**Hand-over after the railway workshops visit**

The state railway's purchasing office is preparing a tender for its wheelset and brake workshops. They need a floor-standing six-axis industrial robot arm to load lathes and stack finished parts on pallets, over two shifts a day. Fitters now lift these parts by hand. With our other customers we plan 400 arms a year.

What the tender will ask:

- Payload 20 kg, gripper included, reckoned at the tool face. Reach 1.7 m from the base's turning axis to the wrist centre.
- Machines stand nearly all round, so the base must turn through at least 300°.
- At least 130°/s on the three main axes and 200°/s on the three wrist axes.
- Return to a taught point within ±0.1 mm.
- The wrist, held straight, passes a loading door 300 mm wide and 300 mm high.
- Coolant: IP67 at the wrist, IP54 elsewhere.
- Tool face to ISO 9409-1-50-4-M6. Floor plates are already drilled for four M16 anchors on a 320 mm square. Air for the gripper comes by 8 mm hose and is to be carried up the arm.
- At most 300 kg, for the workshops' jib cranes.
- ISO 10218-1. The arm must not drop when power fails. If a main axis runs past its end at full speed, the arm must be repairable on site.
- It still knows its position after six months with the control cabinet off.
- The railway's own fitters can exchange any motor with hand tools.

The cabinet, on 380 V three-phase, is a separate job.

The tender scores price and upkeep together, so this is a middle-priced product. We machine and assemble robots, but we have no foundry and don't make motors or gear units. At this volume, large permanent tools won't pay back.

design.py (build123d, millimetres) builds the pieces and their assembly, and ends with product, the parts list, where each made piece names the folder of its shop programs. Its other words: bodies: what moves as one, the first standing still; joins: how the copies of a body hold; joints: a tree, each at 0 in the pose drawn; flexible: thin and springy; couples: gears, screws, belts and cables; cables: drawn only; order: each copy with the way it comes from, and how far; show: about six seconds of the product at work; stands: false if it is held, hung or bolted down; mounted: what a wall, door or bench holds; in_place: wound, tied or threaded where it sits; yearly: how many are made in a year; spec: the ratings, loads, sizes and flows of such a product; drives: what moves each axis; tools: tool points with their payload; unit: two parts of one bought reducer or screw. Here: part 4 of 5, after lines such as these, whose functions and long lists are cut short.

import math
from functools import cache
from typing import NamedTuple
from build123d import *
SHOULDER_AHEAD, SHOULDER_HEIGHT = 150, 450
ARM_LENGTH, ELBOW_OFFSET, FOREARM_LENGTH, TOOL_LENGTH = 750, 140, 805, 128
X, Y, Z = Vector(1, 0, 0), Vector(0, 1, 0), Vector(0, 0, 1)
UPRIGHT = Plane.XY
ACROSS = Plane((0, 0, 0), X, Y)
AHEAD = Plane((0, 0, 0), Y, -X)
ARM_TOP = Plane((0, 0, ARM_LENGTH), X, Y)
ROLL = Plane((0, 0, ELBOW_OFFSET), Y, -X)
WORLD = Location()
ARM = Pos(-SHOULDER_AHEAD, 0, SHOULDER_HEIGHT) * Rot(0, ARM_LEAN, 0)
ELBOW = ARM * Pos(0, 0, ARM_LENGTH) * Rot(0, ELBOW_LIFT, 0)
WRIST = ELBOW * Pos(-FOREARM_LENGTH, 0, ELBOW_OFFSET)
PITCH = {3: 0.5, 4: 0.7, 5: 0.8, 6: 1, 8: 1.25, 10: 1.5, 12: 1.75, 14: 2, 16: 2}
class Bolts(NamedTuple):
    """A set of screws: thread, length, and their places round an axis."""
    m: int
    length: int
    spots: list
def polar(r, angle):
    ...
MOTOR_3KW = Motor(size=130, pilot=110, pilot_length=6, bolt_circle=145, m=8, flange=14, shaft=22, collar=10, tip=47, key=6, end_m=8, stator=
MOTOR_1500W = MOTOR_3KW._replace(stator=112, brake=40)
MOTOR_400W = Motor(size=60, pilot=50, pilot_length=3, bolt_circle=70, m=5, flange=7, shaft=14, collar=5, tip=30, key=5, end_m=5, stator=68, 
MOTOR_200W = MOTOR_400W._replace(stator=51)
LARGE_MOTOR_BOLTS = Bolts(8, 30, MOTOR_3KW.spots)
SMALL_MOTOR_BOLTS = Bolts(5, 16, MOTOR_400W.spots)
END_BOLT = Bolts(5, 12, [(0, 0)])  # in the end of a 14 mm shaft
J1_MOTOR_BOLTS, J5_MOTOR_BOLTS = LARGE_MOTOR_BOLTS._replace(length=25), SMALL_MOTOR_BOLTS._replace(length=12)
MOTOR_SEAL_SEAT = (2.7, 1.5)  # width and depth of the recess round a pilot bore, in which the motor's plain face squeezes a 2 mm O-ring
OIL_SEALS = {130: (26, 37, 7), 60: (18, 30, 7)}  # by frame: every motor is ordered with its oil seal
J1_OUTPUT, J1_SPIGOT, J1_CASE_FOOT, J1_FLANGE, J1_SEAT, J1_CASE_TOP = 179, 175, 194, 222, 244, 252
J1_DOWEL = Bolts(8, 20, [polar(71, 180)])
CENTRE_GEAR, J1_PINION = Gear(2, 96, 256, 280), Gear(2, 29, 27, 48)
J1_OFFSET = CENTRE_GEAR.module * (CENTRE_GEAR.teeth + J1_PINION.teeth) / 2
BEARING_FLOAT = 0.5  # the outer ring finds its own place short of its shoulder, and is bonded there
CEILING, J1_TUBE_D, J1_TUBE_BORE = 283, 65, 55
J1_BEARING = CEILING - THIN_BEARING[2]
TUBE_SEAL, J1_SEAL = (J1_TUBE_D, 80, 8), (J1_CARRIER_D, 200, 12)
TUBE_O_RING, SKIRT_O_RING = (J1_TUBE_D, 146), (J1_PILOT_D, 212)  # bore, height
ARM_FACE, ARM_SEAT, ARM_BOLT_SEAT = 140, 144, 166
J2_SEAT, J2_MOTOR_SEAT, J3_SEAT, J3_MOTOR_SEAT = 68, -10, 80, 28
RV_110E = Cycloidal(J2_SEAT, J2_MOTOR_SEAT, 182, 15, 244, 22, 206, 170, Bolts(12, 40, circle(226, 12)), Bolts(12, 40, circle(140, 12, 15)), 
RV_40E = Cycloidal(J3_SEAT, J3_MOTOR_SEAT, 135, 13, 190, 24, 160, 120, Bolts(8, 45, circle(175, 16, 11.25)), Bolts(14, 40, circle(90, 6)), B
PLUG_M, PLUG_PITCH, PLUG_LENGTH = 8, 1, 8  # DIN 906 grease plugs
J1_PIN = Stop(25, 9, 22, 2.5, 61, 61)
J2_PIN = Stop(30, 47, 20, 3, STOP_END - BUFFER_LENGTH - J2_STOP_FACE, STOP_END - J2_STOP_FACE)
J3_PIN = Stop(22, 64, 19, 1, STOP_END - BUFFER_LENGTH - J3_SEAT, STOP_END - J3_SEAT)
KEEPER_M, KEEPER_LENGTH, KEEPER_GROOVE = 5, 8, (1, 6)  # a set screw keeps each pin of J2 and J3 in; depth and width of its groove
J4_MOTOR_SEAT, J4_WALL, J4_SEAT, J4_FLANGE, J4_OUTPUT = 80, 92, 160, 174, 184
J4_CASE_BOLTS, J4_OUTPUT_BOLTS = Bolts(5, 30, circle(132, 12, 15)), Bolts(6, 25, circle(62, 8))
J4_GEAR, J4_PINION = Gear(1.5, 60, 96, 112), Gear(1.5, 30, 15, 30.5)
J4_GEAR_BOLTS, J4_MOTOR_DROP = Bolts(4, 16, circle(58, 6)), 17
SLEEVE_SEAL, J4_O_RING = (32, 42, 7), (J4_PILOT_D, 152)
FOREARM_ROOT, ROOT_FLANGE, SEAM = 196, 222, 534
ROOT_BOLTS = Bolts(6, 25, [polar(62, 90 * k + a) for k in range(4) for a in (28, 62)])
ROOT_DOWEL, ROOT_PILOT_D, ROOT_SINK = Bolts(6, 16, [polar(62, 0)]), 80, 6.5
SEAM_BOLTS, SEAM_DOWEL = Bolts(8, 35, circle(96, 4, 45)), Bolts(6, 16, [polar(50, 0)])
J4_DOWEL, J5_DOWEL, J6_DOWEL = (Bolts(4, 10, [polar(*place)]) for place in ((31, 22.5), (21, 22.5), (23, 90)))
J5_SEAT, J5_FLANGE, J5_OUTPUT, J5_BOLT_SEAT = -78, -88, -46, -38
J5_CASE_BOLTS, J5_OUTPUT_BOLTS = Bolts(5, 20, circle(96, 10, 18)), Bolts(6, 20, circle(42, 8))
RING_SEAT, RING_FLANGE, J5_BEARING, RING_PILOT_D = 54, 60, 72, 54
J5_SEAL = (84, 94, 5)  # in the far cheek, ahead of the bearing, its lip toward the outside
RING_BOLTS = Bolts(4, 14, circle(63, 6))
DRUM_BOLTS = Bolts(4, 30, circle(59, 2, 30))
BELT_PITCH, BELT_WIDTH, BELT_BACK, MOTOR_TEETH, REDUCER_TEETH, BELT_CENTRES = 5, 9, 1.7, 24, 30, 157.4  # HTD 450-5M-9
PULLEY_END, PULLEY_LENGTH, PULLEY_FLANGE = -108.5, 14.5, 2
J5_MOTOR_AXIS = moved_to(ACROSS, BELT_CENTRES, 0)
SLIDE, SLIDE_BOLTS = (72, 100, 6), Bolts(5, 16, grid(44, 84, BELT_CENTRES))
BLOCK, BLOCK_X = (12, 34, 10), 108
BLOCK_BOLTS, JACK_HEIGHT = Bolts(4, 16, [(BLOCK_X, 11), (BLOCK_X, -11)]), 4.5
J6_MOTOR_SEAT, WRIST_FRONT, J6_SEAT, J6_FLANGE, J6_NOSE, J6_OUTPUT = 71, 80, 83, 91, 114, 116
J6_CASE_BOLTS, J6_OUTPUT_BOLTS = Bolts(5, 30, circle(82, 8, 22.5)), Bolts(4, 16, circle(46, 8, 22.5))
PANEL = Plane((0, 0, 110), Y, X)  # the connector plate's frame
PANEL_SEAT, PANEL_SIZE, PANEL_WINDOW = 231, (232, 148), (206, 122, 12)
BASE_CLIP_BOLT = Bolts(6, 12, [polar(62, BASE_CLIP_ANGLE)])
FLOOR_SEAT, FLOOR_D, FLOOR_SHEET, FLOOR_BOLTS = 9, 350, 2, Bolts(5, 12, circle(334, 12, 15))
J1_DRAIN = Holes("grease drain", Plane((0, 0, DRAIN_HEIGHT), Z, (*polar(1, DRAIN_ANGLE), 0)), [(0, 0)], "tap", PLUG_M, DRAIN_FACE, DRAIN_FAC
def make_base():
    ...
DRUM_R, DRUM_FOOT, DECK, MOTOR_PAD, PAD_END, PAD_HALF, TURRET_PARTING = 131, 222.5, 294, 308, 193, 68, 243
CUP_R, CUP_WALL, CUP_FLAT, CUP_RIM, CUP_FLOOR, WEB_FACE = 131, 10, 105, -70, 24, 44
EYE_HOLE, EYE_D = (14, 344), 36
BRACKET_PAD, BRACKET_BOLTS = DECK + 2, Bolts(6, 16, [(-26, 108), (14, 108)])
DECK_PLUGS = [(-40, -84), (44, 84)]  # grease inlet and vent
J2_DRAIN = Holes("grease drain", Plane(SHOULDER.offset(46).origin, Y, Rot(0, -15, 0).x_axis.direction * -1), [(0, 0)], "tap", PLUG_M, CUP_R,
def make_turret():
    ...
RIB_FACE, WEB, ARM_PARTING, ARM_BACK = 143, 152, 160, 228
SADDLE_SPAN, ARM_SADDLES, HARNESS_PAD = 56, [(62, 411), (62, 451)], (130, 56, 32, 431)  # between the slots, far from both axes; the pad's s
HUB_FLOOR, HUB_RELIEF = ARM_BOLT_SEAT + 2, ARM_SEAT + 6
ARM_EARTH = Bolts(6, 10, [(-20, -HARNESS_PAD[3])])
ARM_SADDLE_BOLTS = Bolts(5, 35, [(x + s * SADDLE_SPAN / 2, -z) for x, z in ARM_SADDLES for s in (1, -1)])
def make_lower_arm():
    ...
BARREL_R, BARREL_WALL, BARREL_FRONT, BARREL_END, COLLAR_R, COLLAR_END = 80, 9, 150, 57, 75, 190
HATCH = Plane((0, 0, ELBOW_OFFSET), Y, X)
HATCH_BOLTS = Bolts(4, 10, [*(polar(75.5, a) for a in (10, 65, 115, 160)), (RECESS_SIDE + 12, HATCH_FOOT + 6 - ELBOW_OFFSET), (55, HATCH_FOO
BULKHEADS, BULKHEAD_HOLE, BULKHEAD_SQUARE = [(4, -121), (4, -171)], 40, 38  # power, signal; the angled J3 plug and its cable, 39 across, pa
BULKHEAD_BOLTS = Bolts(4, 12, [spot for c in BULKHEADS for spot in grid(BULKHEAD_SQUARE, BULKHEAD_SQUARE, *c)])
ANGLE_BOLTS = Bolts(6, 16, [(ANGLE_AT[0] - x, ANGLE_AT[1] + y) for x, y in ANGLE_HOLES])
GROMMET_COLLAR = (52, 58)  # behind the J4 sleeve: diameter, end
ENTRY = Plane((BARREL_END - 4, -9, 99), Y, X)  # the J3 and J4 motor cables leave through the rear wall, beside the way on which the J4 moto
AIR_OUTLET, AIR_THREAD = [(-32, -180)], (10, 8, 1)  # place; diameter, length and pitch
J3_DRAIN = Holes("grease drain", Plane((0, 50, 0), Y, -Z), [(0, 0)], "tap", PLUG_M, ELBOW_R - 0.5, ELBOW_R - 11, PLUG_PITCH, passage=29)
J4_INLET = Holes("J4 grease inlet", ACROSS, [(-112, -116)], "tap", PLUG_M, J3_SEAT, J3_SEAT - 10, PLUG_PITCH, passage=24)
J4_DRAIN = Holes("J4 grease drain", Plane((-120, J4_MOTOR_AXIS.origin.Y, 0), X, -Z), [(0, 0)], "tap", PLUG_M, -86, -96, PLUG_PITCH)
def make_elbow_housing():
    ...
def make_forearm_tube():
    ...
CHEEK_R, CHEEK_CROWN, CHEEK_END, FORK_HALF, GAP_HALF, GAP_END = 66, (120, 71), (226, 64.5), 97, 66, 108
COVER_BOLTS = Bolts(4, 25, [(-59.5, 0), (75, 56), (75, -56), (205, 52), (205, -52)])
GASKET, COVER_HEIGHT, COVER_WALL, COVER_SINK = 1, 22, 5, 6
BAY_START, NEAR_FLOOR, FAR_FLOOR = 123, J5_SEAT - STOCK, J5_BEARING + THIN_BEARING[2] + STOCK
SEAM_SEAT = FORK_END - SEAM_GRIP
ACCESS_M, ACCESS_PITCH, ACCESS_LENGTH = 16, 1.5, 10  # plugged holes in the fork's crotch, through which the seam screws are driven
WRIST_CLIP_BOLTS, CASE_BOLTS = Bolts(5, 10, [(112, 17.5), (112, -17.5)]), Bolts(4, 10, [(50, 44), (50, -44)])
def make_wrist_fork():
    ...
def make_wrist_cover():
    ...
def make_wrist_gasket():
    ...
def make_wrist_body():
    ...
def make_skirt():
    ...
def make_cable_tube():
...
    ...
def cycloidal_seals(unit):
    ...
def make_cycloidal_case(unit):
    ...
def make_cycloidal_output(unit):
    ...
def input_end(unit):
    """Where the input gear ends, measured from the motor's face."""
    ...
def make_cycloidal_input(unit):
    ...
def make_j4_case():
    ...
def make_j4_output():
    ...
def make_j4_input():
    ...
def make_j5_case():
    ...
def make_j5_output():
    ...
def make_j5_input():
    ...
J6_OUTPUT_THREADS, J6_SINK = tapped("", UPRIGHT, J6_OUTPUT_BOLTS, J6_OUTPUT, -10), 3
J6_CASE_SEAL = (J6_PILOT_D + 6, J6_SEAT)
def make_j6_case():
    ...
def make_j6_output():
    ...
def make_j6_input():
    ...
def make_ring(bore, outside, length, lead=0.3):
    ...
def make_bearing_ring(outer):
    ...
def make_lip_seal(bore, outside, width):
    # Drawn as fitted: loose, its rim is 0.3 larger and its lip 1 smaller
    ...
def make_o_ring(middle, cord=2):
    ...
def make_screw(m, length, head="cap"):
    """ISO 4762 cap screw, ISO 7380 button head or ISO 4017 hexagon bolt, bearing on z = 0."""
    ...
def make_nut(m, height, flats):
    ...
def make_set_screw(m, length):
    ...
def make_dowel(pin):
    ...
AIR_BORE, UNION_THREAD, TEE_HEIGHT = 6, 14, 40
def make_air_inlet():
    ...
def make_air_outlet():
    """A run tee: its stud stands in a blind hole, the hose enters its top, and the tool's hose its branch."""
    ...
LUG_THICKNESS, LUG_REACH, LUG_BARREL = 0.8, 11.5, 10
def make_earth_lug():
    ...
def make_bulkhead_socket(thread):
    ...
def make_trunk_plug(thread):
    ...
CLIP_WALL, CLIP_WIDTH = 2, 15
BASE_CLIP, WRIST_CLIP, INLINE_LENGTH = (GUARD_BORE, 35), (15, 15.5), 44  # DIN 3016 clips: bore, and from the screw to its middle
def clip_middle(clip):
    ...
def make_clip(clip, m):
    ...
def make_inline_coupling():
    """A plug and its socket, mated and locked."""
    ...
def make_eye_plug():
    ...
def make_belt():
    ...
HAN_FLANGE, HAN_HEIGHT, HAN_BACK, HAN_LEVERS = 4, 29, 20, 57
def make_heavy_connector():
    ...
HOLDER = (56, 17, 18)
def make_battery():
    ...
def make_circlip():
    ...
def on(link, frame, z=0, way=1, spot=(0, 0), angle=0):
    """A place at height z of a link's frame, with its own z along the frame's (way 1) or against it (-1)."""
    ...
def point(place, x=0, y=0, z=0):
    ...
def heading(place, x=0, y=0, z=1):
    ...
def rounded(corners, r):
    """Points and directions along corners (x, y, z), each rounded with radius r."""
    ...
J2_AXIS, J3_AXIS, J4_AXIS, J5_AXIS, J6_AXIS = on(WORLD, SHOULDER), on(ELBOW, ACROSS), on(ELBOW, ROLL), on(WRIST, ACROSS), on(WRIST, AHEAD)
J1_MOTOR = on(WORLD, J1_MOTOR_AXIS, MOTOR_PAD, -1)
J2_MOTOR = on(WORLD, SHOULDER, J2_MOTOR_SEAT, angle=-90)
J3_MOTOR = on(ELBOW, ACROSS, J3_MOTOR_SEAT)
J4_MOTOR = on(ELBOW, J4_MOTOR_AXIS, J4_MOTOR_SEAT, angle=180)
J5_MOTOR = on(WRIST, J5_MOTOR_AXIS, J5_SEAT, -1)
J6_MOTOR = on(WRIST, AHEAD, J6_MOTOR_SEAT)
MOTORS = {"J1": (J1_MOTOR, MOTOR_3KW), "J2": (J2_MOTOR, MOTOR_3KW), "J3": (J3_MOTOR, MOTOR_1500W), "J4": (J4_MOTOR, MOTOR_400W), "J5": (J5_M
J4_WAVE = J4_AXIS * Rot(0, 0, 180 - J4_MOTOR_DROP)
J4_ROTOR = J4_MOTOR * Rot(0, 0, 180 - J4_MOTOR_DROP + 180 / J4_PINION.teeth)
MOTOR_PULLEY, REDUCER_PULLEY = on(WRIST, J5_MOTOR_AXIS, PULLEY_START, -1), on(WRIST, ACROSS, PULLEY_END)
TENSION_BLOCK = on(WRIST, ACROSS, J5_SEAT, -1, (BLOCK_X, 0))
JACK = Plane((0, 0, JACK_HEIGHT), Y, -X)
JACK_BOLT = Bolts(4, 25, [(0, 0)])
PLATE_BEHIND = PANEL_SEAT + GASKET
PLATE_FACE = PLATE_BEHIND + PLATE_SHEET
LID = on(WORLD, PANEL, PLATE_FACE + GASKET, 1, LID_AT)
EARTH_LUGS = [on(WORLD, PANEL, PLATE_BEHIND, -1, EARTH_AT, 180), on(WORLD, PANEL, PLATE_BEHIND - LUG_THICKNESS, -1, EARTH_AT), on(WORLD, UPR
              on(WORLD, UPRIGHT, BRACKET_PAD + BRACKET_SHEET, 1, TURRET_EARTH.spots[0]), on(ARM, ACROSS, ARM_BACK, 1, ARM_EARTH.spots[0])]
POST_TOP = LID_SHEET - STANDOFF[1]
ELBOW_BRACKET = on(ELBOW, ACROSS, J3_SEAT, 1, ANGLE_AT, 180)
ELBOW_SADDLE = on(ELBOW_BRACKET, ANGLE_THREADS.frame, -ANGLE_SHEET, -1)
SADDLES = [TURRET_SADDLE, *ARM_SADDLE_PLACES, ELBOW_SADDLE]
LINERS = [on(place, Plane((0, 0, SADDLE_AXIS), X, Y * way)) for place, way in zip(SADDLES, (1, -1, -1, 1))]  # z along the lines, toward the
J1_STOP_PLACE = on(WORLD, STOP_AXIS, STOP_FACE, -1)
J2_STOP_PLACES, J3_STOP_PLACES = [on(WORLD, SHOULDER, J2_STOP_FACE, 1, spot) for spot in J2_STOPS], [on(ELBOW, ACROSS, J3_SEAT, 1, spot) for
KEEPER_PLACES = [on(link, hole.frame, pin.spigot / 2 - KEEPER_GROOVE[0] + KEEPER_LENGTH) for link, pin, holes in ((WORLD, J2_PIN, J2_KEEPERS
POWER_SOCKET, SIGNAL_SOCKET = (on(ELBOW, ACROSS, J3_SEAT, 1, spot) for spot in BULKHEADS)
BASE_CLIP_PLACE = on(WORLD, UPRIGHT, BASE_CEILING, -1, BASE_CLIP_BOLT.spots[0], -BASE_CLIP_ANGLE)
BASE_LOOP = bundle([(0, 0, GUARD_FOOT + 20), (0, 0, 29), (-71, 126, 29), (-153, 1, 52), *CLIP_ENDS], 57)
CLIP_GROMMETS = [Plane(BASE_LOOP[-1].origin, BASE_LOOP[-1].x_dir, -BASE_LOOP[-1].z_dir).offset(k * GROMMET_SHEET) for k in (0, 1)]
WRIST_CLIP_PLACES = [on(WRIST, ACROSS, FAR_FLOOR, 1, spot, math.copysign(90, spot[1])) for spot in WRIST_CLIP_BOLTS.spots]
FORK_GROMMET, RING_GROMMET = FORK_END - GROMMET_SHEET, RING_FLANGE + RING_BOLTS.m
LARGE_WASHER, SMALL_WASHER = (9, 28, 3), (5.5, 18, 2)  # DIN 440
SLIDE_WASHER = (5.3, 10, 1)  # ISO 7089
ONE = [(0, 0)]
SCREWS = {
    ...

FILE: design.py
    "J2 input screw": ("J2 rotor", J2_MOTOR, UPRIGHT, Bolts(8, RV_110E.input_screw, ONE), input_end(RV_110E), 1, "cap"),
    "J2 output bolt": ("lower arm", ARM, ACROSS, RV_110E.output_bolts, ARM_BOLT_SEAT, 1, "cap"),
    "J3 output bolt": ("lower arm", ARM, ARM_TOP, RV_40E.output_bolts, ARM_BOLT_SEAT, 1, "cap"),
    "Arm saddle screw": ("lower arm", ARM, ACROSS, ARM_SADDLE_BOLTS, ARM_BACK + 2 * SADDLE_AXIS, 1, "cap"),
    "Arm earth screw": ("lower arm", ARM, ACROSS, ARM_EARTH, ARM_BACK + LUG_THICKNESS, 1, "cap"),
    "Socket screw": ("elbow", ELBOW, ACROSS, BULKHEAD_BOLTS, J3_SEAT + BULKHEAD_FLANGE[1], 1, "cap"),
    "Elbow bracket screw": ("elbow", ELBOW, ACROSS, ANGLE_BOLTS, J3_SEAT + ANGLE_SHEET, 1, "cap"),
    "Elbow saddle screw": ("elbow", ELBOW_SADDLE, UPRIGHT, ELBOW_SADDLE_BOLTS, 2 * SADDLE_AXIS, 1, "cap"),
    "J3 case bolt": ("elbow", ELBOW, ACROSS, RV_40E.case_bolts, J3_SEAT + RV_40E.flange_length, 1, "cap"),
    "J3 motor screw": ("elbow", J3_MOTOR, UPRIGHT, LARGE_MOTOR_BOLTS, -MOTOR_1500W.flange, -1, "cap"),
    "J3 input screw": ("J3 rotor", J3_MOTOR, UPRIGHT, Bolts(8, RV_40E.input_screw, ONE), input_end(RV_40E), 1, "cap"),
    "Elbow cover screw": ("elbow", ELBOW, HATCH, HATCH_BOLTS, BARREL_END + GASKET + SHEET, 1, "button"),
    "J4 case bolt": ("elbow", ELBOW, ROLL, J4_CASE_BOLTS, J4_FLANGE, 1, "cap"),
    "J4 motor screw": ("elbow", J4_MOTOR, UPRIGHT, SMALL_MOTOR_BOLTS, -MOTOR_400W.flange, -1, "cap"),
    "J4 pinion screw": ("J4 rotor", J4_ROTOR, UPRIGHT, END_BOLT, J4_PINION.end + SMALL_WASHER[2], 1, "button"),
    "J4 gear screw": ("J4 wave generator", J4_WAVE, UPRIGHT, J4_GEAR_BOLTS, J4_GEAR_SEAT, -1, "cap"),
    "J4 output screw": ("forearm", ELBOW, ROLL, J4_OUTPUT_BOLTS, PLATE_NOSE, 1, "cap"),
    "Root screw": ("forearm", ELBOW, ROLL, ROOT_BOLTS, PLATE_BACK + ROOT_SINK, -1, "cap"),
    "Seam screw": ("forearm", WRIST, AHEAD, SEAM_BOLTS, -SEAM_SEAT, 1, "cap"),
    "Wrist clip screw": ("forearm", WRIST, ACROSS, WRIST_CLIP_BOLTS, FAR_FLOOR + CLIP_WALL, 1, "cap"),
    "J5 case bolt": ("forearm", WRIST, ACROSS, J5_CASE_BOLTS, J5_FLANGE, -1, "cap"),
    "J5 motor screw": ("forearm", J5_MOTOR, UPRIGHT, J5_MOTOR_BOLTS, -MOTOR_400W.flange, -1, "cap"),
    "Slide screw": ("forearm", WRIST, ACROSS, SLIDE_BOLTS, J5_SEAT - SLIDE[2] - SLIDE_WASHER[2], -1, "cap"),
    "Block screw": ("forearm", WRIST, ACROSS, BLOCK_BOLTS, J5_SEAT - BLOCK[2], -1, "cap"),
    "Jacking bolt": ("forearm", TENSION_BLOCK, JACK, JACK_BOLT, JACK_BOLT.length + BLOCK_X + SLIDE[0] / 2 - BELT_CENTRES, 1, "hexagon"),
    "Motor pulley screw": ("J5 rotor", WRIST, J5_MOTOR_AXIS, END_BOLT, PULLEY_END - SMALL_WASHER[2], -1, "button"),
    "Reducer pulley screw": ("J5 wave generator", WRIST, ACROSS, END_BOLT, PULLEY_END - SMALL_WASHER[2], -1, "button"),
    "Near cover screw": ("forearm", WRIST, ACROSS, COVER_BOLTS, COVER_SINK - FORK_HALF - GASKET - COVER_HEIGHT, -1, "cap"),
    "Far cover screw": ("forearm", WRIST, ACROSS, COVER_BOLTS, FORK_HALF + GASKET + COVER_HEIGHT - COVER_SINK, 1, "cap"),
    "J5 output bolt": ("wrist", WRIST, ACROSS, J5_OUTPUT_BOLTS, J5_BOLT_SEAT, 1, "cap"),
    "Ring screw": ("wrist", WRIST, ACROSS, RING_BOLTS, RING_FLANGE, 1, "cap"),
    "Coil drum screw": ("wrist", WRIST, ACROSS, DRUM_BOLTS, DRUM_SEAT, 1, "cap"),
    "Coil case screw": ("forearm", WRIST, ACROSS, CASE_BOLTS, FAR_FLOOR + CASE_FOOT[1], 1, "cap"),
    "J6 motor screw": ("wrist", J6_MOTOR, UPRIGHT, SMALL_MOTOR_BOLTS, -MOTOR_200W.flange, -1, "cap"),
    "J6 case bolt": ("wrist", WRIST, AHEAD, J6_CASE_BOLTS, J6_FLANGE - J6_SINK, 1, "cap"),
    "J6 input screw": ("J6 rotor", J6_MOTOR, UPRIGHT, END_BOLT, MOTOR_200W.tip + 0.5 + SMALL_WASHER[2], 1, "button"),
    "Flange screw": ("flange", WRIST, AHEAD, J6_OUTPUT_BOLTS, TOOL_LENGTH - TOOL_SINK, 1, "cap"),
}


def screws(name):
    _, link, frame, bolts, z, way, head = SCREWS[name]
    return [on(link, frame, z, way, spot) * make_screw(bolts.m, bolts.length, head) for spot in bolts.spots]


def power_plug(joint):
    place, motor = MOTORS[joint]
    return place * power_socket(motor).location * (make_round_plug(30, 19) if motor.size > 60 else make_block_plug(24))


def encoder_plug(joint):
    place, motor = MOTORS[joint]
    return place * encoder_socket(motor).location * (make_round_plug(28, 17) if motor.size > 60 else make_block_plug(20))


def face_seal(place, seal, way):
    """An O-ring in the groove of a reducer's face; way: the side on which the groove lies."""
    return place * Pos(0, 0, seal[1] + way * 0.75) * make_o_ring(seal[0])


def pilot_seal(place, bore, z):
    """An O-ring in the groove of a pilot."""
    return place * Pos(0, 0, z) * make_o_ring(bore - 2)


def motor_seal(joint):
    """The O-ring round a motor's pilot."""
    place, motor = MOTORS[joint]
    return place * Pos(0, 0, MOTOR_SEAL_SEAT[1] / 2) * make_o_ring(motor.pilot + 2)


def oil_seal(joint):
    """The lip seal in a motor's nose, its lip toward the grease."""
    place, motor = MOTORS[joint]
    size = OIL_SEALS[motor.size]
    return place * Pos(0, 0, motor.pilot_length - size[2]) * make_lip_seal(*size)


# The grease rooms are filled to 85%; the air that is left takes up the grease's expansion.
DRAIN_PLUGS = [on(link, port.frame, port.mouth - under, 1, port.spots[0]) for link, port, under in ((WORLD, J2_DRAIN, 0.5), (ELBOW, J3_DRAIN, 0.5), (ELBOW, J4_INLET, 0.5), (ELBOW, J4_DRAIN, 0.5), (WORLD, J1_DRAIN, 1))]

if __name__ == "__main__":
    assembly = Compound(children=[
        WORLD * make_base(),  # Base-1
        WORLD * make_cable_tube(),  # Cable tube-1
        pilot_seal(WORLD, *TUBE_O_RING),  # Tube O-ring-1
        BASE_CLIP_PLACE * make_clip(BASE_CLIP, BASE_CLIP_BOLT.m),  # Base clip-1
        Pos(0, 0, FLOOR_SEAT - GASKET) * make_floor_gasket(),  # Floor gasket-1
        Pos(0, 0, FLOOR_SEAT - GASKET - FLOOR_SHEET) * make_floor_plate(),  # Floor plate-1
        on(WORLD, PANEL, PANEL_SEAT) * make_panel_gasket(),  # Panel gasket-1
        on(WORLD, PANEL, PLATE_BEHIND) * make_connector_plate(),  # Connector plate-1
        on(WORLD, PANEL, PLATE_FACE, 1, HAN_AT[0]) * make_heavy_connector(),  # Power connector-1
        on(WORLD, PANEL, PLATE_FACE, 1, HAN_AT[1]) * make_heavy_connector(),  # Signal connector-1
        on(WORLD, PANEL, PLATE_FACE, 1, AIR_AT) * make_air_inlet(),  # Air inlet-1
        on(WORLD, PANEL, PLATE_BEHIND, -1, AIR_AT) * make_nut(AIR_D, 4, 19),  # Air inlet nut-1
        *[place * make_earth_lug() for place in EARTH_LUGS],  # Earth lug
        on(WORLD, PANEL, PLATE_BEHIND - 2 * LUG_THICKNESS, -1, EARTH_AT) * make_nut(EARTH_M, 5.2, 10),  # Earth nut-1
        on(WORLD, PANEL, PLATE_FACE, 1, LID_AT) * make_lid_gasket(),  # Lid gasket-1
        LID * make_battery_lid(),  # Battery lid-1
        *[on(LID, UPRIGHT, LID_SHEET, -1, spot) * make_ring(STANDOFF[0], STANDOFF[2], STANDOFF[1], 0) for spot in BOARD_POSTS + HOLDER_POSTS],  # Standoff
        on(LID, UPRIGHT, POST_TOP, -1, BOARD_AT) * make_battery_board(),  # Battery board-1
        on(LID, UPRIGHT, POST_TOP, -1, CELL_AT) * make_battery(),  # Battery-1

        WORLD * make_turret(),  # Turret-1
        WORLD * make_skirt(),  # Skirt-1
        WORLD * make_j1_case(),  # J1 reducer case-1
        WORLD * make_j1_carrier(),  # J1 reducer carrier-1
        WORLD * make_j1_input(),  # J1 reducer input-1
        WORLD * make_centre_gear(),  # Centre gear-1
        Pos(0, 0, J1_BEARING) * make_bearing_ring(True),  # Centre bearing outer-1
        Pos(0, 0, J1_BEARING) * make_bearing_ring(False),  # Centre bearing inner-1
        Pos(0, 0, J1_OUTPUT) * make_lip_seal(*J1_SEAL),  # J1 lip seal-1
        pilot_seal(WORLD, *SKIRT_O_RING),  # Skirt O-ring-1
        on(WORLD, UPRIGHT, CEILING + TUBE_SEAL[2] + 0.5, -1) * make_lip_seal(*TUBE_SEAL),  # Tube lip seal-1
        face_seal(WORLD, J1_CASE_SEAL, -1),  # J1 case O-ring-1
        face_seal(WORLD, J1_OUTPUT_SEAL, 1),  # J1 carrier O-ring-1
        on(WORLD, UPRIGHT, J1_OUTPUT - 10, 1, J1_DOWEL.spots[0]) * make_dowel(J1_DOWEL),  # Large dowel-1
        *[place * make_stator(MOTOR_3KW) for place in (J1_MOTOR, J2_MOTOR)],  # 3 kW stator
        *[place * make_brake(MOTOR_3KW) for place in (J1_MOTOR, J2_MOTOR)],  # 3 kW brake
        *[place * make_encoder(MOTOR_3KW) for place in (J1_MOTOR, J2_MOTOR)],  # 3 kW encoder
        *[place * make_rotor(MOTOR_3KW) for place in (J1_MOTOR, J2_MOTOR)],  # 3 kW rotor
        *[oil_seal(joint) for joint in ("J1", "J2")],  # 3 kW oil seal
        *[motor_seal(joint) for joint in ("J1", "J2", "J3")],  # Motor O-ring
        *[power_plug(joint) for joint in ("J1", "J2", "J3")],  # Round power plug
        *[encoder_plug(joint) for joint in ("J1", "J2", "J3")],  # Round encoder plug
        J1_MOTOR * make_j1_pinion(),  # J1 pinion-1
        J1_MOTOR * Pos(0, 0, J1_PINION.end) * make_ring(*LARGE_WASHER),  # Large end washer-1
        J1_STOP_PLACE * make_j1_stop(),  # J1 stop-1
        J1_STOP_PLACE * Pos(0, 0, J1_PIN.root) * make_j1_buffer(),  # J1 buffer-1
        *[place * make_large_stop() for place in J2_STOP_PLACES],  # Large stop
        *[place * Pos(0, 0, pin.shoulder) * make_arm_buffer() for places, pin in ((J2_STOP_PLACES, J2_PIN), (J3_STOP_PLACES, J3_PIN)) for place in places],  # Arm buffer
        *[place * make_set_screw(KEEPER_M, KEEPER_LENGTH) for place in KEEPER_PLACES],  # Stop set screw
        WORLD * make_cable_guard(),  # Cable guard-1
        Pos(0, 0, GROMMET_FOOT) * make_harness_grommet(),  # Harness grommet-1
        *[plane.location * make_harness_grommet() for plane in CLIP_GROMMETS],  # Harness grommet
        *[on(WORLD, UPRIGHT, DECK, 1, spot) * make_set_screw(PLUG_M, PLUG_LENGTH) for spot in DECK_PLUGS],  # Grease plug
        Plane((EYE_HOLE[0], WEB_FACE, EYE_HOLE[1]), X, -Y).location * make_eye_plug(),  # Blanking plug-1
        Pos(0, 0, BRACKET_PAD) * make_cable_bracket(),  # Cable bracket-1
        *[on(place, Plane((0, 0, SADDLE_AXIS), X, Y * way), -SADDLE_WIDTH / 2) * make_saddle_half() for place in SADDLES for way in (1, -1)],  # Saddle half
        *[place * Pos(0, 0, -LINER_LENGTH / 2) * make_saddle_liner() for place in LINERS],  # Saddle liner

        J2_AXIS * make_cycloidal_case(RV_110E),  # J2 reducer case-1
        on(ARM, ACROSS) * make_cycloidal_output(RV_110E),  # J2 reducer output-1
        J2_MOTOR * make_cycloidal_input(RV_110E),  # J2 reducer input-1
        face_seal(J2_AXIS, cycloidal_seals(RV_110E)[0], 1),  # J2 case O-ring-1
        face_seal(J2_AXIS, cycloidal_seals(RV_110E)[1], -1),  # J2 output O-ring-1
        ARM * make_lower_arm(),  # Lower arm-1
        *[on(ARM, frame, ARM_SEAT - 10, 1, unit.dowel.spots[0]) * make_dowel(unit.dowel) for frame, unit in ((ACROSS, RV_110E), (ARM_TOP, RV_40E))],  # Large dowel
        *[on(ARM, frame, HUB_FLOOR) * make_set_screw(PLUG_M, PLUG_LENGTH) for frame in (ACROSS, ARM_TOP)],  # Grease plug

        ELBOW * make_elbow_housing(),  # Elbow housing-1
        J3_AXIS * make_cycloidal_case(RV_40E),  # J3 reducer case-1
        on(ARM, ARM_TOP) * make_cycloidal_output(RV_40E),  # J3 reducer output-1
        J3_MOTOR * make_cycloidal_input(RV_40E),  # J3 reducer input-1
        face_seal(J3_AXIS, cycloidal_seals(RV_40E)[0], 1),  # J3 case O-ring-1
        face_seal(J3_AXIS, cycloidal_seals(RV_40E)[1], -1),  # J3 output O-ring-1
        J3_MOTOR * make_stator(MOTOR_1500W),  # 1500 W stator-1
        J3_MOTOR * make_brake(MOTOR_1500W),  # 1500 W brake-1
        J3_MOTOR * make_encoder(MOTOR_1500W),  # 1500 W encoder-1
        J3_MOTOR * make_rotor(MOTOR_1500W),  # 1500 W rotor-1
        oil_seal("J3"),  # 1500 W oil seal-1
        *[place * make_small_stop() for place in J3_STOP_PLACES],  # Small stop
        *[place * make_set_screw(PLUG_M, PLUG_LENGTH) for place in DRAIN_PLUGS],  # Grease plug
        POWER_SOCKET * make_bulkhead_socket(POWER_COUPLING),  # Bulkhead socket-1
        SIGNAL_SOCKET * make_bulkhead_socket(SIGNAL_COUPLING),  # Signal socket-1
        POWER_SOCKET * Pos(0, 0, BULKHEAD[2]) * make_trunk_plug(POWER_COUPLING),  # Trunk plug-1
        SIGNAL_SOCKET * Pos(0, 0, BULKHEAD[2]) * make_trunk_plug(SIGNAL_COUPLING),  # Signal plug-1
        ELBOW_BRACKET * make_elbow_bracket(),  # Elbow bracket-1

        *[place * make_forearm_grommet() for place in (on(ELBOW, ROLL, GROMMET_COLLAR[1]), on(WRIST, AHEAD, -FORK_GROMMET))],  # Forearm grommet
        on(ELBOW, ACROSS, J3_SEAT, 1, AIR_OUTLET[0]) * make_air_outlet(),  # Air outlet-1
        on(ELBOW, ENTRY) * make_cable_entry(),  # Cable entry-1
        on(ELBOW, HATCH, BARREL_END) * make_elbow_gasket(),  # Elbow gasket-1
        on(ELBOW, HATCH, BARREL_END + GASKET) * make_elbow_cover(),  # Elbow cover-1

        *[place * make_stator(MOTOR_400W) for place in (J4_MOTOR, J5_MOTOR)],  # 400 W stator
        *[place * make_brake(MOTOR_400W) for place in (J4_MOTOR, J5_MOTOR)],  # 400 W brake
        *[place * make_encoder(MOTOR_400W) for place in (J4_MOTOR, J5_MOTOR)],  # 400 W encoder
        *[place * make_rotor(MOTOR_400W) for place in (J4_ROTOR, J5_MOTOR)],  # 400 W rotor
        *[oil_seal(joint) for joint in ("J4", "J5")],  # 400 W oil seal
        *[power_plug(joint) for joint in ("J4", "J5", "J6")],  # Flat power plug
        *[encoder_plug(joint) for joint in ("J4", "J5", "J6")],  # Flat encoder plug
        *[motor_seal(joint) for joint in ("J4", "J6")],  # Small motor O-ring
        J4_ROTOR * make_j4_pinion(),  # J4 pinion-1
        *[place * Pos(0, 0, J4_PINION.end) * make_ring(*SMALL_WASHER) for place in (J4_ROTOR, J6_MOTOR)],  # Small end washer
        J4_WAVE * make_j4_gear(),  # J4 gear-1
        J4_AXIS * make_j4_case(),  # J4 reducer case-1
        pilot_seal(J4_AXIS, *J4_O_RING),  # J4 case O-ring-1
        J4_AXIS * make_j4_output(),  # J4 reducer output-1
        J4_WAVE * make_j4_input(),  # J4 wave generator-1
        J4_AXIS * make_cable_sleeve(),  # Cable sleeve-1
        face_seal(J4_AXIS, (SLEEVE_STEP_D + 2, J4_OUTPUT), 1),  # Sleeve O-ring-1
        on(ELBOW, ROLL, J4_WALL - SLEEVE_SEAL[2] - 0.5) * make_lip_seal(*SLEEVE_SEAL),  # Sleeve lip seal-1
        J4_AXIS * make_roll_plate(),  # Roll plate-1
        J4_AXIS * make_forearm_tube(),  # Forearm tube-1
        *[on(ELBOW, ROLL, z - 8, 1, pin.spots[0]) * make_dowel(pin) for z, pin in ((FOREARM_ROOT, ROOT_DOWEL), (SEAM, SEAM_DOWEL))],  # Small dowel
        *[on(axis, UPRIGHT, z - pin.length / 2, 1, pin.spots[0]) * make_dowel(pin) for axis, z, pin in ((J4_AXIS, J4_OUTPUT, J4_DOWEL), (J5_AXIS, J5_OUTPUT, J5_DOWEL), (J6_AXIS, J6_OUTPUT, J6_DOWEL))],  # Wrist dowel

        WRIST * make_wrist_fork(),  # Wrist fork-1
        *[on(WRIST, AHEAD, ACCESS_LENGTH - BAY_START, 1, spot) * make_set_screw(ACCESS_M, ACCESS_LENGTH) for spot in SEAM_BOLTS.spots],  # Access plug
        *[place * make_clip(WRIST_CLIP, WRIST_CLIP_BOLTS.m) for place in WRIST_CLIP_PLACES],  # Wrist clip
        on(WRIST_CLIP_PLACES[0], clip_middle(WRIST_CLIP)) * make_inline_coupling(),  # Power coupling-1
        on(WRIST_CLIP_PLACES[1], clip_middle(WRIST_CLIP)) * make_inline_coupling(),  # Encoder coupling-1
        *[on(WRIST, ACROSS, way * FORK_HALF, way) * make_wrist_gasket() for way in (-1, 1)],  # Wrist gasket
        *[on(WRIST, ACROSS, way * (FORK_HALF + GASKET), way) * make_wrist_cover() for way in (-1, 1)],  # Wrist cover
        J5_MOTOR * make_motor_slide(),  # Motor slide-1
        *[on(WRIST, ACROSS, J5_SEAT - SLIDE[2], -1, spot) * make_ring(*SLIDE_WASHER, 0) for spot in SLIDE_BOLTS.spots],  # Slide washer
        TENSION_BLOCK * make_tension_block(),  # Tension block-1
        on(TENSION_BLOCK, JACK, BLOCK[0] / 2) * make_nut(JACK_BOLT.m, 3.2, 7),  # Jacking nut-1
        MOTOR_PULLEY * make_motor_pulley(),  # Motor pulley-1
        REDUCER_PULLEY * make_reducer_pulley(),  # Reducer pulley-1
        *[on(place, pulley_screw(MOTOR_TEETH).frame, keyway_top(MOTOR_400W) - 0.3 + SET_SCREW_LENGTH) * make_set_screw(SET_SCREW, SET_SCREW_LENGTH) for place in (MOTOR_PULLEY, REDUCER_PULLEY)],  # Pulley set screw
        *[on(WRIST, frame, PULLEY_END, -1) * make_ring(*SMALL_WASHER) for frame in (J5_MOTOR_AXIS, ACROSS)],  # Small end washer
        on(WRIST, ACROSS, PULLEY_END + PULLEY_FLANGE + 0.5) * make_belt(),  # Belt-1
        J5_AXIS * make_j5_case(),  # J5 reducer case-1
        J5_AXIS * make_j5_output(),  # J5 reducer output-1
        J5_AXIS * make_j5_input(),  # J5 wave generator-1
        J5_AXIS * make_support_ring(),  # Support ring-1
        on(WRIST, ACROSS, J5_BEARING - BEARING_FLOAT, -1) * make_lip_seal(*J5_SEAL),  # J5 lip seal-1
        on(WRIST, ACROSS, J5_BEARING) * make_bearing_ring(True),  # Support bearing outer-1
        on(WRIST, ACROSS, J5_BEARING) * make_bearing_ring(False),  # Support bearing inner-1
        on(WRIST, ACROSS, CIRCLIP_SEAT) * make_circlip(),  # Circlip-1
        on(WRIST, ACROSS, RING_GROMMET) * make_ring_grommet(),  # Ring grommet-1
        J5_AXIS * make_coil_drum(),  # Coil drum-1
        J5_AXIS * make_coil_case(),  # Coil case-1
        on(J5_AXIS, Plane(TAIL.offset(FAR_FLOOR).origin, TAIL.y_dir, TAIL.x_dir), GRIP_START) * make_coil_grip(),  # Coil grip-1

        WRIST * make_wrist_body(),  # Wrist body-1
        J6_AXIS * make_j6_adapter(),  # J6 adapter-1
        pilot_seal(J6_AXIS, *ADAPTER_O_RING),  # Adapter O-ring-1
        J6_MOTOR * make_stator(MOTOR_200W),  # 200 W stator-1
        J6_MOTOR * make_brake(MOTOR_200W),  # 200 W brake-1
        J6_MOTOR * make_encoder(MOTOR_200W),  # 200 W encoder-1
        J6_MOTOR * make_rotor(MOTOR_200W),  # 200 W rotor-1
        oil_seal("J6"),  # 200 W oil seal-1
        J6_AXIS * make_j6_case(),  # J6 reducer case-1
        face_seal(J6_AXIS, J6_CASE_SEAL, 1),  # J6 case O-ring-1
        J6_AXIS * make_j6_output(),  # J6 reducer output-1
        J6_MOTOR * make_j6_input(),  # J6 wave generator-1
        J6_AXIS * make_tool_flange(),  # Tool flange-1

        *screws("J1 carrier bolt"),  # J1 carrier bolt
        *screws("Cable tube screw"),  # Cable tube screw
        *screws("Panel screw"),  # Panel screw
        *screws("Connector screw"),  # Connector screw
        *screws("Lid screw"),  # Lid screw
        *screws("Earth bolt"),  # Earth bolt
        *screws("Base earth screw"),  # Base earth screw
        *screws("Base clip screw"),  # Base clip screw
        *screws("Floor screw"),  # Floor screw
        *screws("Board screw"),  # Board screw
        *screws("Battery screw"),  # Battery screw
        *screws("J1 case bolt"),  # J1 case bolt
        *screws("Centre gear screw"),  # Centre gear screw
        *screws("J1 motor screw"),  # J1 motor screw
        *screws("J1 pinion screw"),  # J1 pinion screw
        *screws("Bracket screw"),  # Bracket screw
        *screws("Turret saddle screw"),  # Turret saddle screw
        *screws("Turret earth screw"),  # Turret earth screw
        *screws("Guard screw"),  # Guard screw
        *screws("J1 stop screw"),  # J1 stop screw
        *screws("J2 case bolt"),  # J2 case bolt
        *screws("J2 motor screw"),  # J2 motor screw
        *screws("J2 input screw"),  # J2 input screw
        *screws("J2 output bolt"),  # J2 output bolt
        *screws("J3 output bolt"),  # J3 output bolt
        *screws("Arm saddle screw"),  # Arm saddle screw
        *screws("Arm earth screw"),  # Arm earth screw
        *screws("Socket screw"),  # Socket screw
        *screws("Elbow bracket screw"),  # Elbow bracket screw
        *screws("Elbow saddle screw"),  # Elbow saddle screw
        *screws("J3 case bolt"),  # J3 case bolt
        *screws("J3 motor screw"),  # J3 motor screw
        *screws("J3 input screw"),  # J3 input screw
        *screws("Elbow cover screw"),  # Elbow cover screw
        *screws("J4 case bolt"),  # J4 case bolt
        *screws("J4 motor screw"),  # J4 motor screw
        *screws("J4 pinion screw"),  # J4 pinion screw
        *screws("J4 gear screw"),  # J4 gear screw
        *screws("J4 output screw"),  # J4 output screw
        *screws("Root screw"),  # Root screw
        *screws("Seam screw"),  # Seam screw
        *screws("Wrist clip screw"),  # Wrist clip screw
        *screws("J5 case bolt"),  # J5 case bolt
        *screws("J5 motor screw"),  # J5 motor screw
        *screws("Slide screw"),  # Slide screw
        *screws("Block screw"),  # Block screw
        *screws("Jacking bolt"),  # Jacking bolt
        *screws("Motor pulley screw"),  # Motor pulley screw
        *screws("Reducer pulley screw"),  # Reducer pulley screw
        *screws("Near cover screw"),  # Near cover screw
        *screws("Far cover screw"),  # Far cover screw
        *screws("J5 output bolt"),  # J5 output bolt
        *screws("Ring screw"),  # Ring screw
        *screws("Coil drum screw"),  # Coil drum screw
        *screws("Coil case screw"),  # Coil case screw
        *screws("J6 motor screw"),  # J6 motor screw
        *screws("J6 case bolt"),  # J6 case bolt
        *screws("J6 input screw"),  # J6 input screw
        *screws("Flange screw"),  # Flange screw
    ])


# ================================================================ harness
def cable(d, *runs, finish="black rubber"):
    """Runs are (body, place, way); a way is corners (x, y, z), or points with their directions."""
    laid = [(body, place, way if isinstance(way[0][0], Vector) else rounded(way, 3.2 * d)) for body, place, way in runs]
    return {"d": d, "finish": finish, "through": [[body, point(place, *p), heading(place, *v)] for body, place, way in laid for p, v in way]}


PLUG_BACK, SLOT_Z, TUBE_HEAD, GATHERED = PLATE_FACE - HAN_BACK, DECK + 16, GROMMET_FOOT + GROMMET_SHEET, 0.85
LUG_ENDS = [point(place, LUG_REACH, 0, LUG_BARREL) for place in EARTH_LUGS]
POWER_Y, SIGNAL_Y = (spot[0] for spot in HAN_AT)
BOARD_FACE, INLET_Y, OUTLET_Y = POST_TOP - BOARD_THICKNESS, BOARD_AT[1] - BOARD_INLET[1], BOARD_AT[1] - BOARD_OUTLET[1]


def from_panel(k, y, z, start=PLUG_BACK):
    """From the back of a base connector through the clip, and round the slack loop up to the grommet that turns with the turret."""
    x0, y0, _ = TUBE_CABLES[k]
    clip = [(CLIP_GROMMETS[0].from_local_coords((x0, y0, along)), CLIP_GROMMETS[0].z_dir) for along in (0, 2 * GROMMET_SHEET)]
    loop = [(plane.from_local_coords((GATHERED * x0, -GATHERED * y0)), -plane.z_dir) for plane in BASE_LOOP[-3::-1]]
    return ("base", WORLD, [(Vector(start, y, z), -X), *clip, *loop]), ("turret", WORLD, [(Vector(x0, y0, GROMMET_FOOT), Z)])


LOOP_R, J2_LOOP, J3_LOOP = 130, (430, 50, 160, 335), (365, 520, 670)  # the free loops: how far out in y, then their corners in x and z of the lower arm


def in_saddle(n, k, along=0):
    """Where line k passes saddle n, or so far beyond it on its way to the elbow."""
    return point(LINERS[n], *TRUNKS[k][:2], along)


def across_j2(k):
    """The free loop of a line from the turret's saddle to the first on the lower arm."""
    (across, down, _), (out, x, z, foot) = TRUNKS[k], J2_LOOP
    start = in_saddle(0, k, LINER_LENGTH / 2)
    way = rounded([start, (start[0], out + down, start[2]), point(ARM, x + across, out + down, z), in_saddle(1, k, foot - ARM_SADDLES[0][1]), in_saddle(1, k, -LINER_LENGTH / 2)], LOOP_R)
    return ("turret", WORLD, way[:3]), ("lower arm", WORLD, way[3:])


def across_j3(k):
    """The same from the second saddle on the lower arm to the elbow's; the lines nest, one outside the other."""
    (across, down, _), (out, foot, z), (x, saddle) = TRUNKS[k], J3_LOOP, ARM_SADDLES[1]
    end, y = in_saddle(3, k, -LINER_LENGTH / 2), out + across + down
    way = rounded([in_saddle(2, k, LINER_LENGTH / 2), in_saddle(2, k, foot - saddle), point(ARM, x + across, y, z), (end[0], y, end[2]), end], LOOP_R)
    return ("lower arm", WORLD, way[:5]), ("elbow", WORLD, way[5:])


def trunk(k, start, lane, end):
    """One of the three lines that run from the base, in a loop behind each hub, to the elbow."""
    (x0, y0, d), (x, y, z) = TUBE_CABLES[k], in_saddle(0, k, -LINER_LENGTH / 2)
    return cable(d, *from_panel(k, *start), ("turret", WORLD, [(x0, y0, TUBE_HEAD), (x0, y0, SLOT_Z), (lane, 62, SLOT_Z), (lane, 120, z), (x, 175, z), (x, y, z)]), *across_j2(k), *across_j3(k),
                 ("elbow", WORLD, [(Vector(in_saddle(3, k, LINER_LENGTH / 2)), -Y), (Vector(point(ELBOW, *end)), -Y)]), finish="black rubber" if k < 2 else "#20242c plastic")


def arm_earth(k=3, rise=32):
    """From its lug on the turret to that on the lower arm; it crosses J2 with the trunks, between the same two saddles."""
    first, last = (point(place, LUG_REACH, 0, LUG_BARREL + rise) for place in EARTH_LUGS[3:])
    between = HARNESS_PAD[3] - ARM_SADDLES[0][1] + 3
    over = point(LINERS[1], TRUNKS[k][0] + 20, LUG_BARREL + rise - SADDLE_AXIS, between)
    return cable(TRUNKS[k][2], ("turret", WORLD, [LUG_ENDS[3], first, in_saddle(0, k, -22), in_saddle(0, k, -LINER_LENGTH / 2)]), *across_j2(k),
                 ("lower arm", WORLD, [in_saddle(1, k), in_saddle(1, k, between), over, last, LUG_ENDS[4]]), finish="green plastic")


def to_j1(k, start, lane, turn_at, rise, plug):
    x0, y0, d = TUBE_CABLES[k]
    return cable(d, *from_panel(k, *start), ("turret", WORLD, [(x0, y0, TUBE_HEAD), (x0, y0, SLOT_Z), (lane, 55, SLOT_Z), (lane, turn_at, SLOT_Z + 2), (rise, turn_at, SLOT_Z + 20), (rise, turn_at, plug[2]), plug]))


def to_j2(k, start, x, plug):
    x0, y0, d = TUBE_CABLES[k]
    return cable(d, *from_panel(k, *start), ("turret", WORLD, [(x0, y0, TUBE_HEAD), (x0, y0, SLOT_Z + 16), (x0 - 8, -100, SLOT_Z + 16), (x, plug[1], SLOT_Z + 50), (x, plug[1], plug[2]), plug]))


def behind_socket(k, dx, dz):
    return BULKHEADS[k][0] + dx, J3_SEAT - BULKHEAD[1], dz - BULKHEADS[k][1]


def to_elbow_motor(k, start, *corners):
    """From a bulkhead socket out through the cable entry."""
    *spot, d = ENTRY_CABLES[k]
    x, y, z = ENTRY.from_local_coords(tuple(spot))
    return cable(d, ("elbow", ELBOW, [(Vector(start), -Y), (Vector(x, y, z), X)]), ("elbow", ELBOW, [(x + GROMMET_SHEET, y, z), (corners[0], y, z), *corners[1:]]))


def to_fork(k, start, *corners):
    """From a bulkhead socket through both grommets, between which it twists with J4."""
    y, down, d = FOREARM_CABLES[k]
    z = ELBOW_OFFSET - down
    return cable(d, ("elbow", ELBOW, [start, (start[0], y, start[2]), (-42, y, z), (-GROMMET_COLLAR[1] - GROMMET_SHEET, y, z)]), ("forearm", WRIST, [(FORK_GROMMET, y, -down), (corners[0], y, -down), *corners[1:]]))


def to_j6(k, plug, *corners):
    """A flat cable from the motor's plug through the ring's grommet and the drum, round the coil and through the case's grip to its coupling.
    Its cores are parted where it turns the corner inside the drum."""
    off, count, middle = RIBBON[0] * (0.5 - k), 8 * COIL_TURNS, Vector(*polar(COIL_START / 2, COIL_EXIT), COIL_MIDDLE)
    slot = [(middle + Vector(polar(COIL_START / 2 + off, COIL_EXIT + before)), Vector(polar(1, COIL_EXIT + before - 90))) for before in (135, 70)]
    coil = []
    for n in range(count + 1):
        angle, swell = COIL_EXIT - 360 * COIL_TURNS * n / count, (COIL_END - COIL_START) / 2
        r, rise = COIL_START + off + swell * (1 - math.cos(math.pi * n / count)), swell * math.sin(math.pi * n / count) / (2 * COIL_TURNS)
        coil.append((Vector(*polar(r, angle), COIL_MIDDLE), Vector(polar(r, angle - 90)) + Vector(polar(rise, angle))))
    tail = [point(on(ACROSS.location, TAIL), along, off, COIL_MIDDLE) for along in (GRIP_START, TAIL_LENGTH + 5)]
    return cable(RIBBON[0], ("wrist", WRIST, [plug, (-off, plug[1], 0), (-off, DRUM_SEAT, 0)]), ("wrist", J5_AXIS, slot + coil[:count // 2]), ("forearm", J5_AXIS, coil[count // 2:]),
                 ("forearm", WRIST, [*tail, *corners, INLINE_ENDS[k][0]]))


INLINE_ENDS = [[(x + way * INLINE_LENGTH / 2, FAR_FLOOR + clip_middle(WRIST_CLIP).origin.Z, -v - math.copysign(WRIST_CLIP[1], v)) for way in (-1, 1)] for x, v in WRIST_CLIP_BOLTS.spots]
TRUNK_ENDS = [(x, J3_SEAT + BULKHEAD[2] + PLUG_HEIGHT, -v) for x, v in BULKHEADS]

# Supply rails, all but the battery's from the cabinet through the two base connectors:
#   motor phases, 3 x 380 V from six servo drives: J1 and J2 7 A (21 A peak), J3 4 A (12 A), J4 and J5 1.4 A (4.2 A), J6 0.8 A (2.4 A); protective earth in each cable to its motor and link, by two wires to the connector plate and the base, and by a third from the turret to the lower arm
#   24 V, 4 A from the cabinet's brake outputs: a pair in each motor's power cable (0.9 A on J1 to J3, 0.3 A on J4 to J6); the two-channel stop circuit cuts torque and this rail
#   5 V, 0.15 A an encoder from its drive, with the data and temperature pairs, in each encoder cable
#   3.6 V, 0.3 mA from the battery, by the battery board and the signal connector, to the six encoders while the cabinet is off
# J1 and J2 have their own power (4 x 2.5 mm2) and encoder cables. J3 to J6 share a power and a signal trunk as far as the elbow's sockets, and have their own from there.
# Those sockets carry 4 x (3 phases, brake pair, earth) = 24 of 28 poles, and 4 x (5 V, data, temperature and battery pairs, screen) = 36 of 37.
# Each loom is made and tested whole. Its motor plugs, or the modules that clip into the base connectors, pass the open bores; the slit grommets follow.
# The cable is rated for 360 degrees of twist a metre: J1 asks 280 of its loop in the base, J4 315 between its grommets; J5 only winds and unwinds a coil.
# The trunks have 750 mm free across J2 and 560 or more across J3, which leaves them a bend radius of 120, 8.5 diameters of the thickest, over both ranges.
# From its couplings J6 has two flat PTFE cables, 14 x 2: power with six cores for 600 V, encoder with four screened pairs.
CABLES = [
    trunk(0, (POWER_Y + 7, 98), -29, TRUNK_ENDS[0]),
    trunk(1, (SIGNAL_Y - 4, 102), -16, TRUNK_ENDS[1]),
    trunk(2, (AIR_AT[0], PANEL.origin.Z + AIR_AT[1], PLATE_FACE - UNION_THREAD), -4, (AIR_OUTLET[0][0], J3_SEAT + TEE_HEIGHT, -AIR_OUTLET[0][1])),
    to_j1(3, (POWER_Y + 10, 135), 10, 127, 140, (J1_OFFSET + 103, 15, MOTOR_PAD + 121)),
    to_j1(4, (SIGNAL_Y - 9, 115), 20, 101, 120, (J1_OFFSET + 69, 14, MOTOR_PAD + 231)),
    to_j2(5, (POWER_Y - 11, 116), -78, (15 - SHOULDER_AHEAD, J2_MOTOR_SEAT - 121, SHOULDER_HEIGHT + 103)),
    to_j2(6, (SIGNAL_Y + 4, 127), -80, (14 - SHOULDER_AHEAD, J2_MOTOR_SEAT - 231, SHOULDER_HEIGHT + 69)),
    to_elbow_motor(3, behind_socket(0, 6, -8), 92, (103, -65, 48), (103, -65, 15)),
    to_elbow_motor(1, behind_socket(1, 0, -8), 81, (81, -62, 62), (69, -152, 45), (69, -152, 14)),
    to_elbow_motor(2, behind_socket(0, 10, 4), 92, (92, -104, 105), (4, -103, 105), (-26, -103, 121), (-40, -103, 121)),
    to_elbow_motor(0, behind_socket(1, 8, 0), 82, (82, -103, 121), (37, -103, 121)),
    # The J5 motor's leads lie in service loops behind it, so that it is plugged outside the fork.
    to_fork(0, behind_socket(0, -2, 4), 226, (195, 10, -35), (163, 42, -48), (163, 82, -48), (194, 82, -13), (194, 5, -13), (197, -25, 0), (197, -38, 0)),
    to_fork(1, behind_socket(1, -7, -3), 226, (195, 10, 35), (170, 42, 42), (170, 76, 42), (197, 76, 0), (197, 39, 0)),
    to_fork(2, behind_socket(0, -10, 2), 234, (193, INLINE_ENDS[0][1][1], -12), (150, *INLINE_ENDS[0][1][1:]), INLINE_ENDS[0][1]),
    to_fork(3, behind_socket(1, -14, -2), 234, (193, INLINE_ENDS[1][1][1], 12), (150, *INLINE_ENDS[1][1][1:]), INLINE_ENDS[1][1]),
    to_j6(0, (-31, 39.5, 0), (83, *INLINE_ENDS[0][0][1:])),
    to_j6(1, (9, 39.5, 0), (80, *INLINE_ENDS[1][0][1:])),
    cable(4, ("base", LID, [(0, OUTLET_Y, BOARD_FACE), (0, OUTLET_Y, -48), (SIGNAL_Y - LID_AT[0], 30, -48), (SIGNAL_Y - LID_AT[0], 30, -HAN_BACK - GASKET)])),
    *[cable(1.4, ("base", LID, [(way * (HOLDER[0] / 2 - 1.5), CELL_AT[1], POST_TOP - HOLDER[2]), (way * (HOLDER[0] / 2 - 1.5), CELL_AT[1], -36), (way * JST_PITCH / 2, INLET_Y, -36), (way * JST_PITCH / 2, INLET_Y, BOARD_FACE)]), finish=finish)
      for way, finish in ((-1, "red plastic"), (1, "black plastic"))],
    cable(4, ("base", WORLD, [(PLUG_BACK, POWER_Y, 72), (188, POWER_Y, 72), (188, *LUG_ENDS[0][1:]), LUG_ENDS[0]]), finish="green plastic"),
    cable(4, ("base", WORLD, [LUG_ENDS[1], (150, *LUG_ENDS[1][1:]), (*LUG_ENDS[2][:2], LUG_ENDS[1][2]), LUG_ENDS[2]]), finish="green plastic"),
    arm_earth(),
]


# ================================================================ product
YELLOW, MOTOR_BLACK, RUBBER = "#e0e526 paint", "#262833 paint", "rubber NBR"
IRON, CAST_ALUMINIUM, GEAR_STEEL, ALUMINIUM, STEEL, SHEET_STEEL = "ductile iron", "aluminium A356", "case-hardening steel 16MnCr5", "aluminium 6061-T6", "steel C45", "mild steel S235"
STOP_STEEL, URETHANE = "alloy steel 42CrMo4", "TPU"


def made(name, material, finish):
    return {name: {"folder": name.lower().replace(" ", "_"), "material": material, "finish": finish}}


def female(*sets):
    return [{"male": False, "d": h.d, "pitch": h.pitch, "from": [*spot, h.mouth], "to": [*spot, h.floor]} for h in sets for spot in h.spots]


def male(d, length, pitch=0):
    return [{"male": True, "d": d, "pitch": pitch or PITCH[d], "from": [0, 0, 0], "to": [0, 0, -length]}]


def coupling(frame, is_male=True, d=MOTOR_COUPLING):
    length, pitch = COUPLING
    return [{"male": is_male, "d": d, "pitch": pitch, "from": point(frame.location), "to": point(frame.location, 0, 0, length + (0 if is_male else 1.5))}]


def bought(title, finish, material, grams, threads=()):
    return {"bought": title, "finish": finish, "material": material, "grams": grams, **({"threads": threads} if threads else {})}


def servo(size, motor, title, grams):
    title = f"AC servo motor {title}, 380 V, 3000 rpm rated and 5000 at most, with shaft oil seal, 24 V spring brake and 23-bit absolute encoder"
    threads = {"rotor": female(shaft_thread(motor)), **({"stator": coupling(power_socket(motor)), "encoder": coupling(encoder_socket(motor))} if motor.size > 60 else {})}
    parts = {f"{size} {part}": bought(title, "steel" if part == "rotor" else MOTOR_BLACK, "steel", g, threads.get(part)) for part, g in zip(("stator", "rotor", "brake", "encoder"), grams)}
    return {**parts, f"{size} oil seal": bought(title, "black rubber", RUBBER, 7 if motor.size > 60 else 5)}


def reducer(title, *parts):
    return {name: bought(title, finish, "steel", grams, female(*threads)) for name, finish, grams, *threads in parts}


def o_ring(middle):
    return {"bought": f"ORING {middle - 2:g}x2"}


def lip_seal(size, grams):
    return bought("radial shaft seal DIN 3760 {}x{}x{}".format(*size), "black rubber", RUBBER, grams)


def each(name, count=1):
    return [f"{name}-{k + 1}" for k in range(len(SCREWS[name][3].spots) if name in SCREWS else count)]


def motor_case(size, k=1):
    return [f"{size} {part}-{k}" for part in ("stator", "brake", "encoder", "oil seal")]


def put(copies, place=None, way=1, travel=60, along=(0, 0, 1)):
    """A step of assembly: the copies come along a place's z, from the side way."""
    copies = [copies] if isinstance(copies, str) else copies
    return {"put": copies, **({"from": heading(place, *(way * v for v in along)), "travel": travel} if place else {})}


def screw_in(name, travel=0):
    _, link, frame, bolts, z, way, _ = SCREWS[name]
    return put(each(name), on(link, frame), way, travel or bolts.length + 30)


def group(name, *steps_):
    return {"group": name, "steps": list(steps_)}


def plug_in(joint, kind, k):
    return put([f"{kind} power plug-{k}", f"{kind} encoder plug-{k}"], MOTORS[joint][0], 1, 30, (1, 0, 0))


def steer(copy, place, *moves):
    """A step of assembly with several straight moves, given in a place's axes from the seat outward."""
    return {"put": [copy], "path": [[round(v, 3) for v in (place * Pos(*move)).position - place.position] for move in moves]}


def close_saddle(k, travel=60):
    return [put(copy, SADDLES[k - 1], 1, travel) for copy in (f"Saddle half-{2 * k - 1}", f"Saddle liner-{k}", f"Saddle half-{2 * k}")]


def keep_stop(k):
    return put(f"Stop set screw-{k}", KEEPER_PLACES[k - 1], 1, 30)


def hinge(name, parent, child, place, z, span=None):
    return {"name": name, "type": "hinge", "on": parent, "moves": child, "at": point(place, 0, 0, z), "axis": heading(place), **({"range": span} if span else {})}


PANEL_AXIS, HATCH_AXIS = on(WORLD, PANEL), on(ELBOW, HATCH)
BEARING = "deep-groove ball bearing 6816-2RS, 80 x 100 x 10"
BODIES = {
    "base": ["Base-1"],
    "turret": ["Turret-1", "Skirt-1", "J1 reducer case-1", "Centre bearing outer-1", "J1 lip seal-1", "Tube lip seal-1", "J1 case O-ring-1", *motor_case("3 kW"), *motor_case("3 kW", 2), *each("Motor O-ring", 2), *each("Round power plug", 2),
               *each("Round encoder plug", 2), "J1 stop-1", "J1 buffer-1", *each("Large stop", 2), *each("Stop set screw", 2), *each("Arm buffer", 2), *each("Grease plug", 2), "Grease plug-5", "Skirt O-ring-1", "Blanking plug-1",
               "Cable guard-1", "Harness grommet-1", "Cable bracket-1", *each("Saddle half", 2), "Saddle liner-1", "Earth lug-4", "J2 reducer case-1", "J2 case O-ring-1"],
    "J1 centre gear": ["J1 reducer input-1", "Centre gear-1", "Centre bearing inner-1"],
    "J1 rotor": ["3 kW rotor-1", "J1 pinion-1", "Large end washer-1"],
    "J2 rotor": ["3 kW rotor-2", "J2 reducer input-1"],
    "lower arm": ["Lower arm-1", "J2 reducer output-1", "J3 reducer output-1", "J2 output O-ring-1", "J3 output O-ring-1", "Large dowel-2", "Large dowel-3", "Grease plug-3", "Grease plug-4", *each("Saddle half", 6)[2:],
                  "Saddle liner-2", "Saddle liner-3", "Earth lug-5"],
    "elbow": ["Elbow housing-1", "J3 reducer case-1", "J3 case O-ring-1", *motor_case("1500 W"), "Motor O-ring-3", "Round power plug-3", "Round encoder plug-3", *each("Small stop", 2), *each("Stop set screw", 4)[2:], "Arm buffer-3", "Arm buffer-4", *each("Grease plug", 8)[5:],
              "Bulkhead socket-1", "Signal socket-1", "Trunk plug-1", "Signal plug-1", "Elbow bracket-1", "Saddle half-7", "Saddle half-8", "Saddle liner-4", "Forearm grommet-1",
              "Air outlet-1", "Cable entry-1", "Elbow gasket-1", "Elbow cover-1", *motor_case("400 W"), "Flat power plug-1", "Flat encoder plug-1", "Small motor O-ring-1", "J4 reducer case-1", "J4 case O-ring-1", "Sleeve lip seal-1"],
    "J3 rotor": ["1500 W rotor-1", "J3 reducer input-1"],
    "J4 rotor": ["400 W rotor-1", "J4 pinion-1", "Small end washer-1"],
    "J4 wave generator": ["J4 wave generator-1", "J4 gear-1"],
    "forearm": ["Forearm tube-1", "J4 reducer output-1", "Cable sleeve-1", "Sleeve O-ring-1", "Roll plate-1", *each("Small dowel", 2), "Wrist fork-1", *each("Wrist gasket", 2), *each("Wrist cover", 2), *motor_case("400 W", 2), "Flat power plug-2",
                "Flat encoder plug-2", "Motor slide-1", *each("Slide washer", 4), "Tension block-1", "Jacking nut-1", "Belt-1", "J5 reducer case-1", "Support bearing outer-1", "J5 lip seal-1",
                "Wrist dowel-1", *each("Access plug", 4), "Forearm grommet-2", *each("Wrist clip", 2), "Power coupling-1", "Encoder coupling-1", "Coil case-1", "Coil grip-1"],
    "J5 rotor": ["400 W rotor-2", "Motor pulley-1", "Pulley set screw-1", "Small end washer-3"],

    "J5 wave generator": ["J5 wave generator-1", "Reducer pulley-1", "Pulley set screw-2", "Small end washer-4"],
    "wrist": ["Wrist body-1", "J5 reducer output-1", "Support ring-1", "Support bearing inner-1", "Circlip-1", "J6 adapter-1", "Adapter O-ring-1", *motor_case("200 W"), "Flat power plug-3", "Flat encoder plug-3",
              "Small motor O-ring-2", "J6 reducer case-1", "J6 case O-ring-1", "Wrist dowel-2", "Ring grommet-1", "Coil drum-1"],
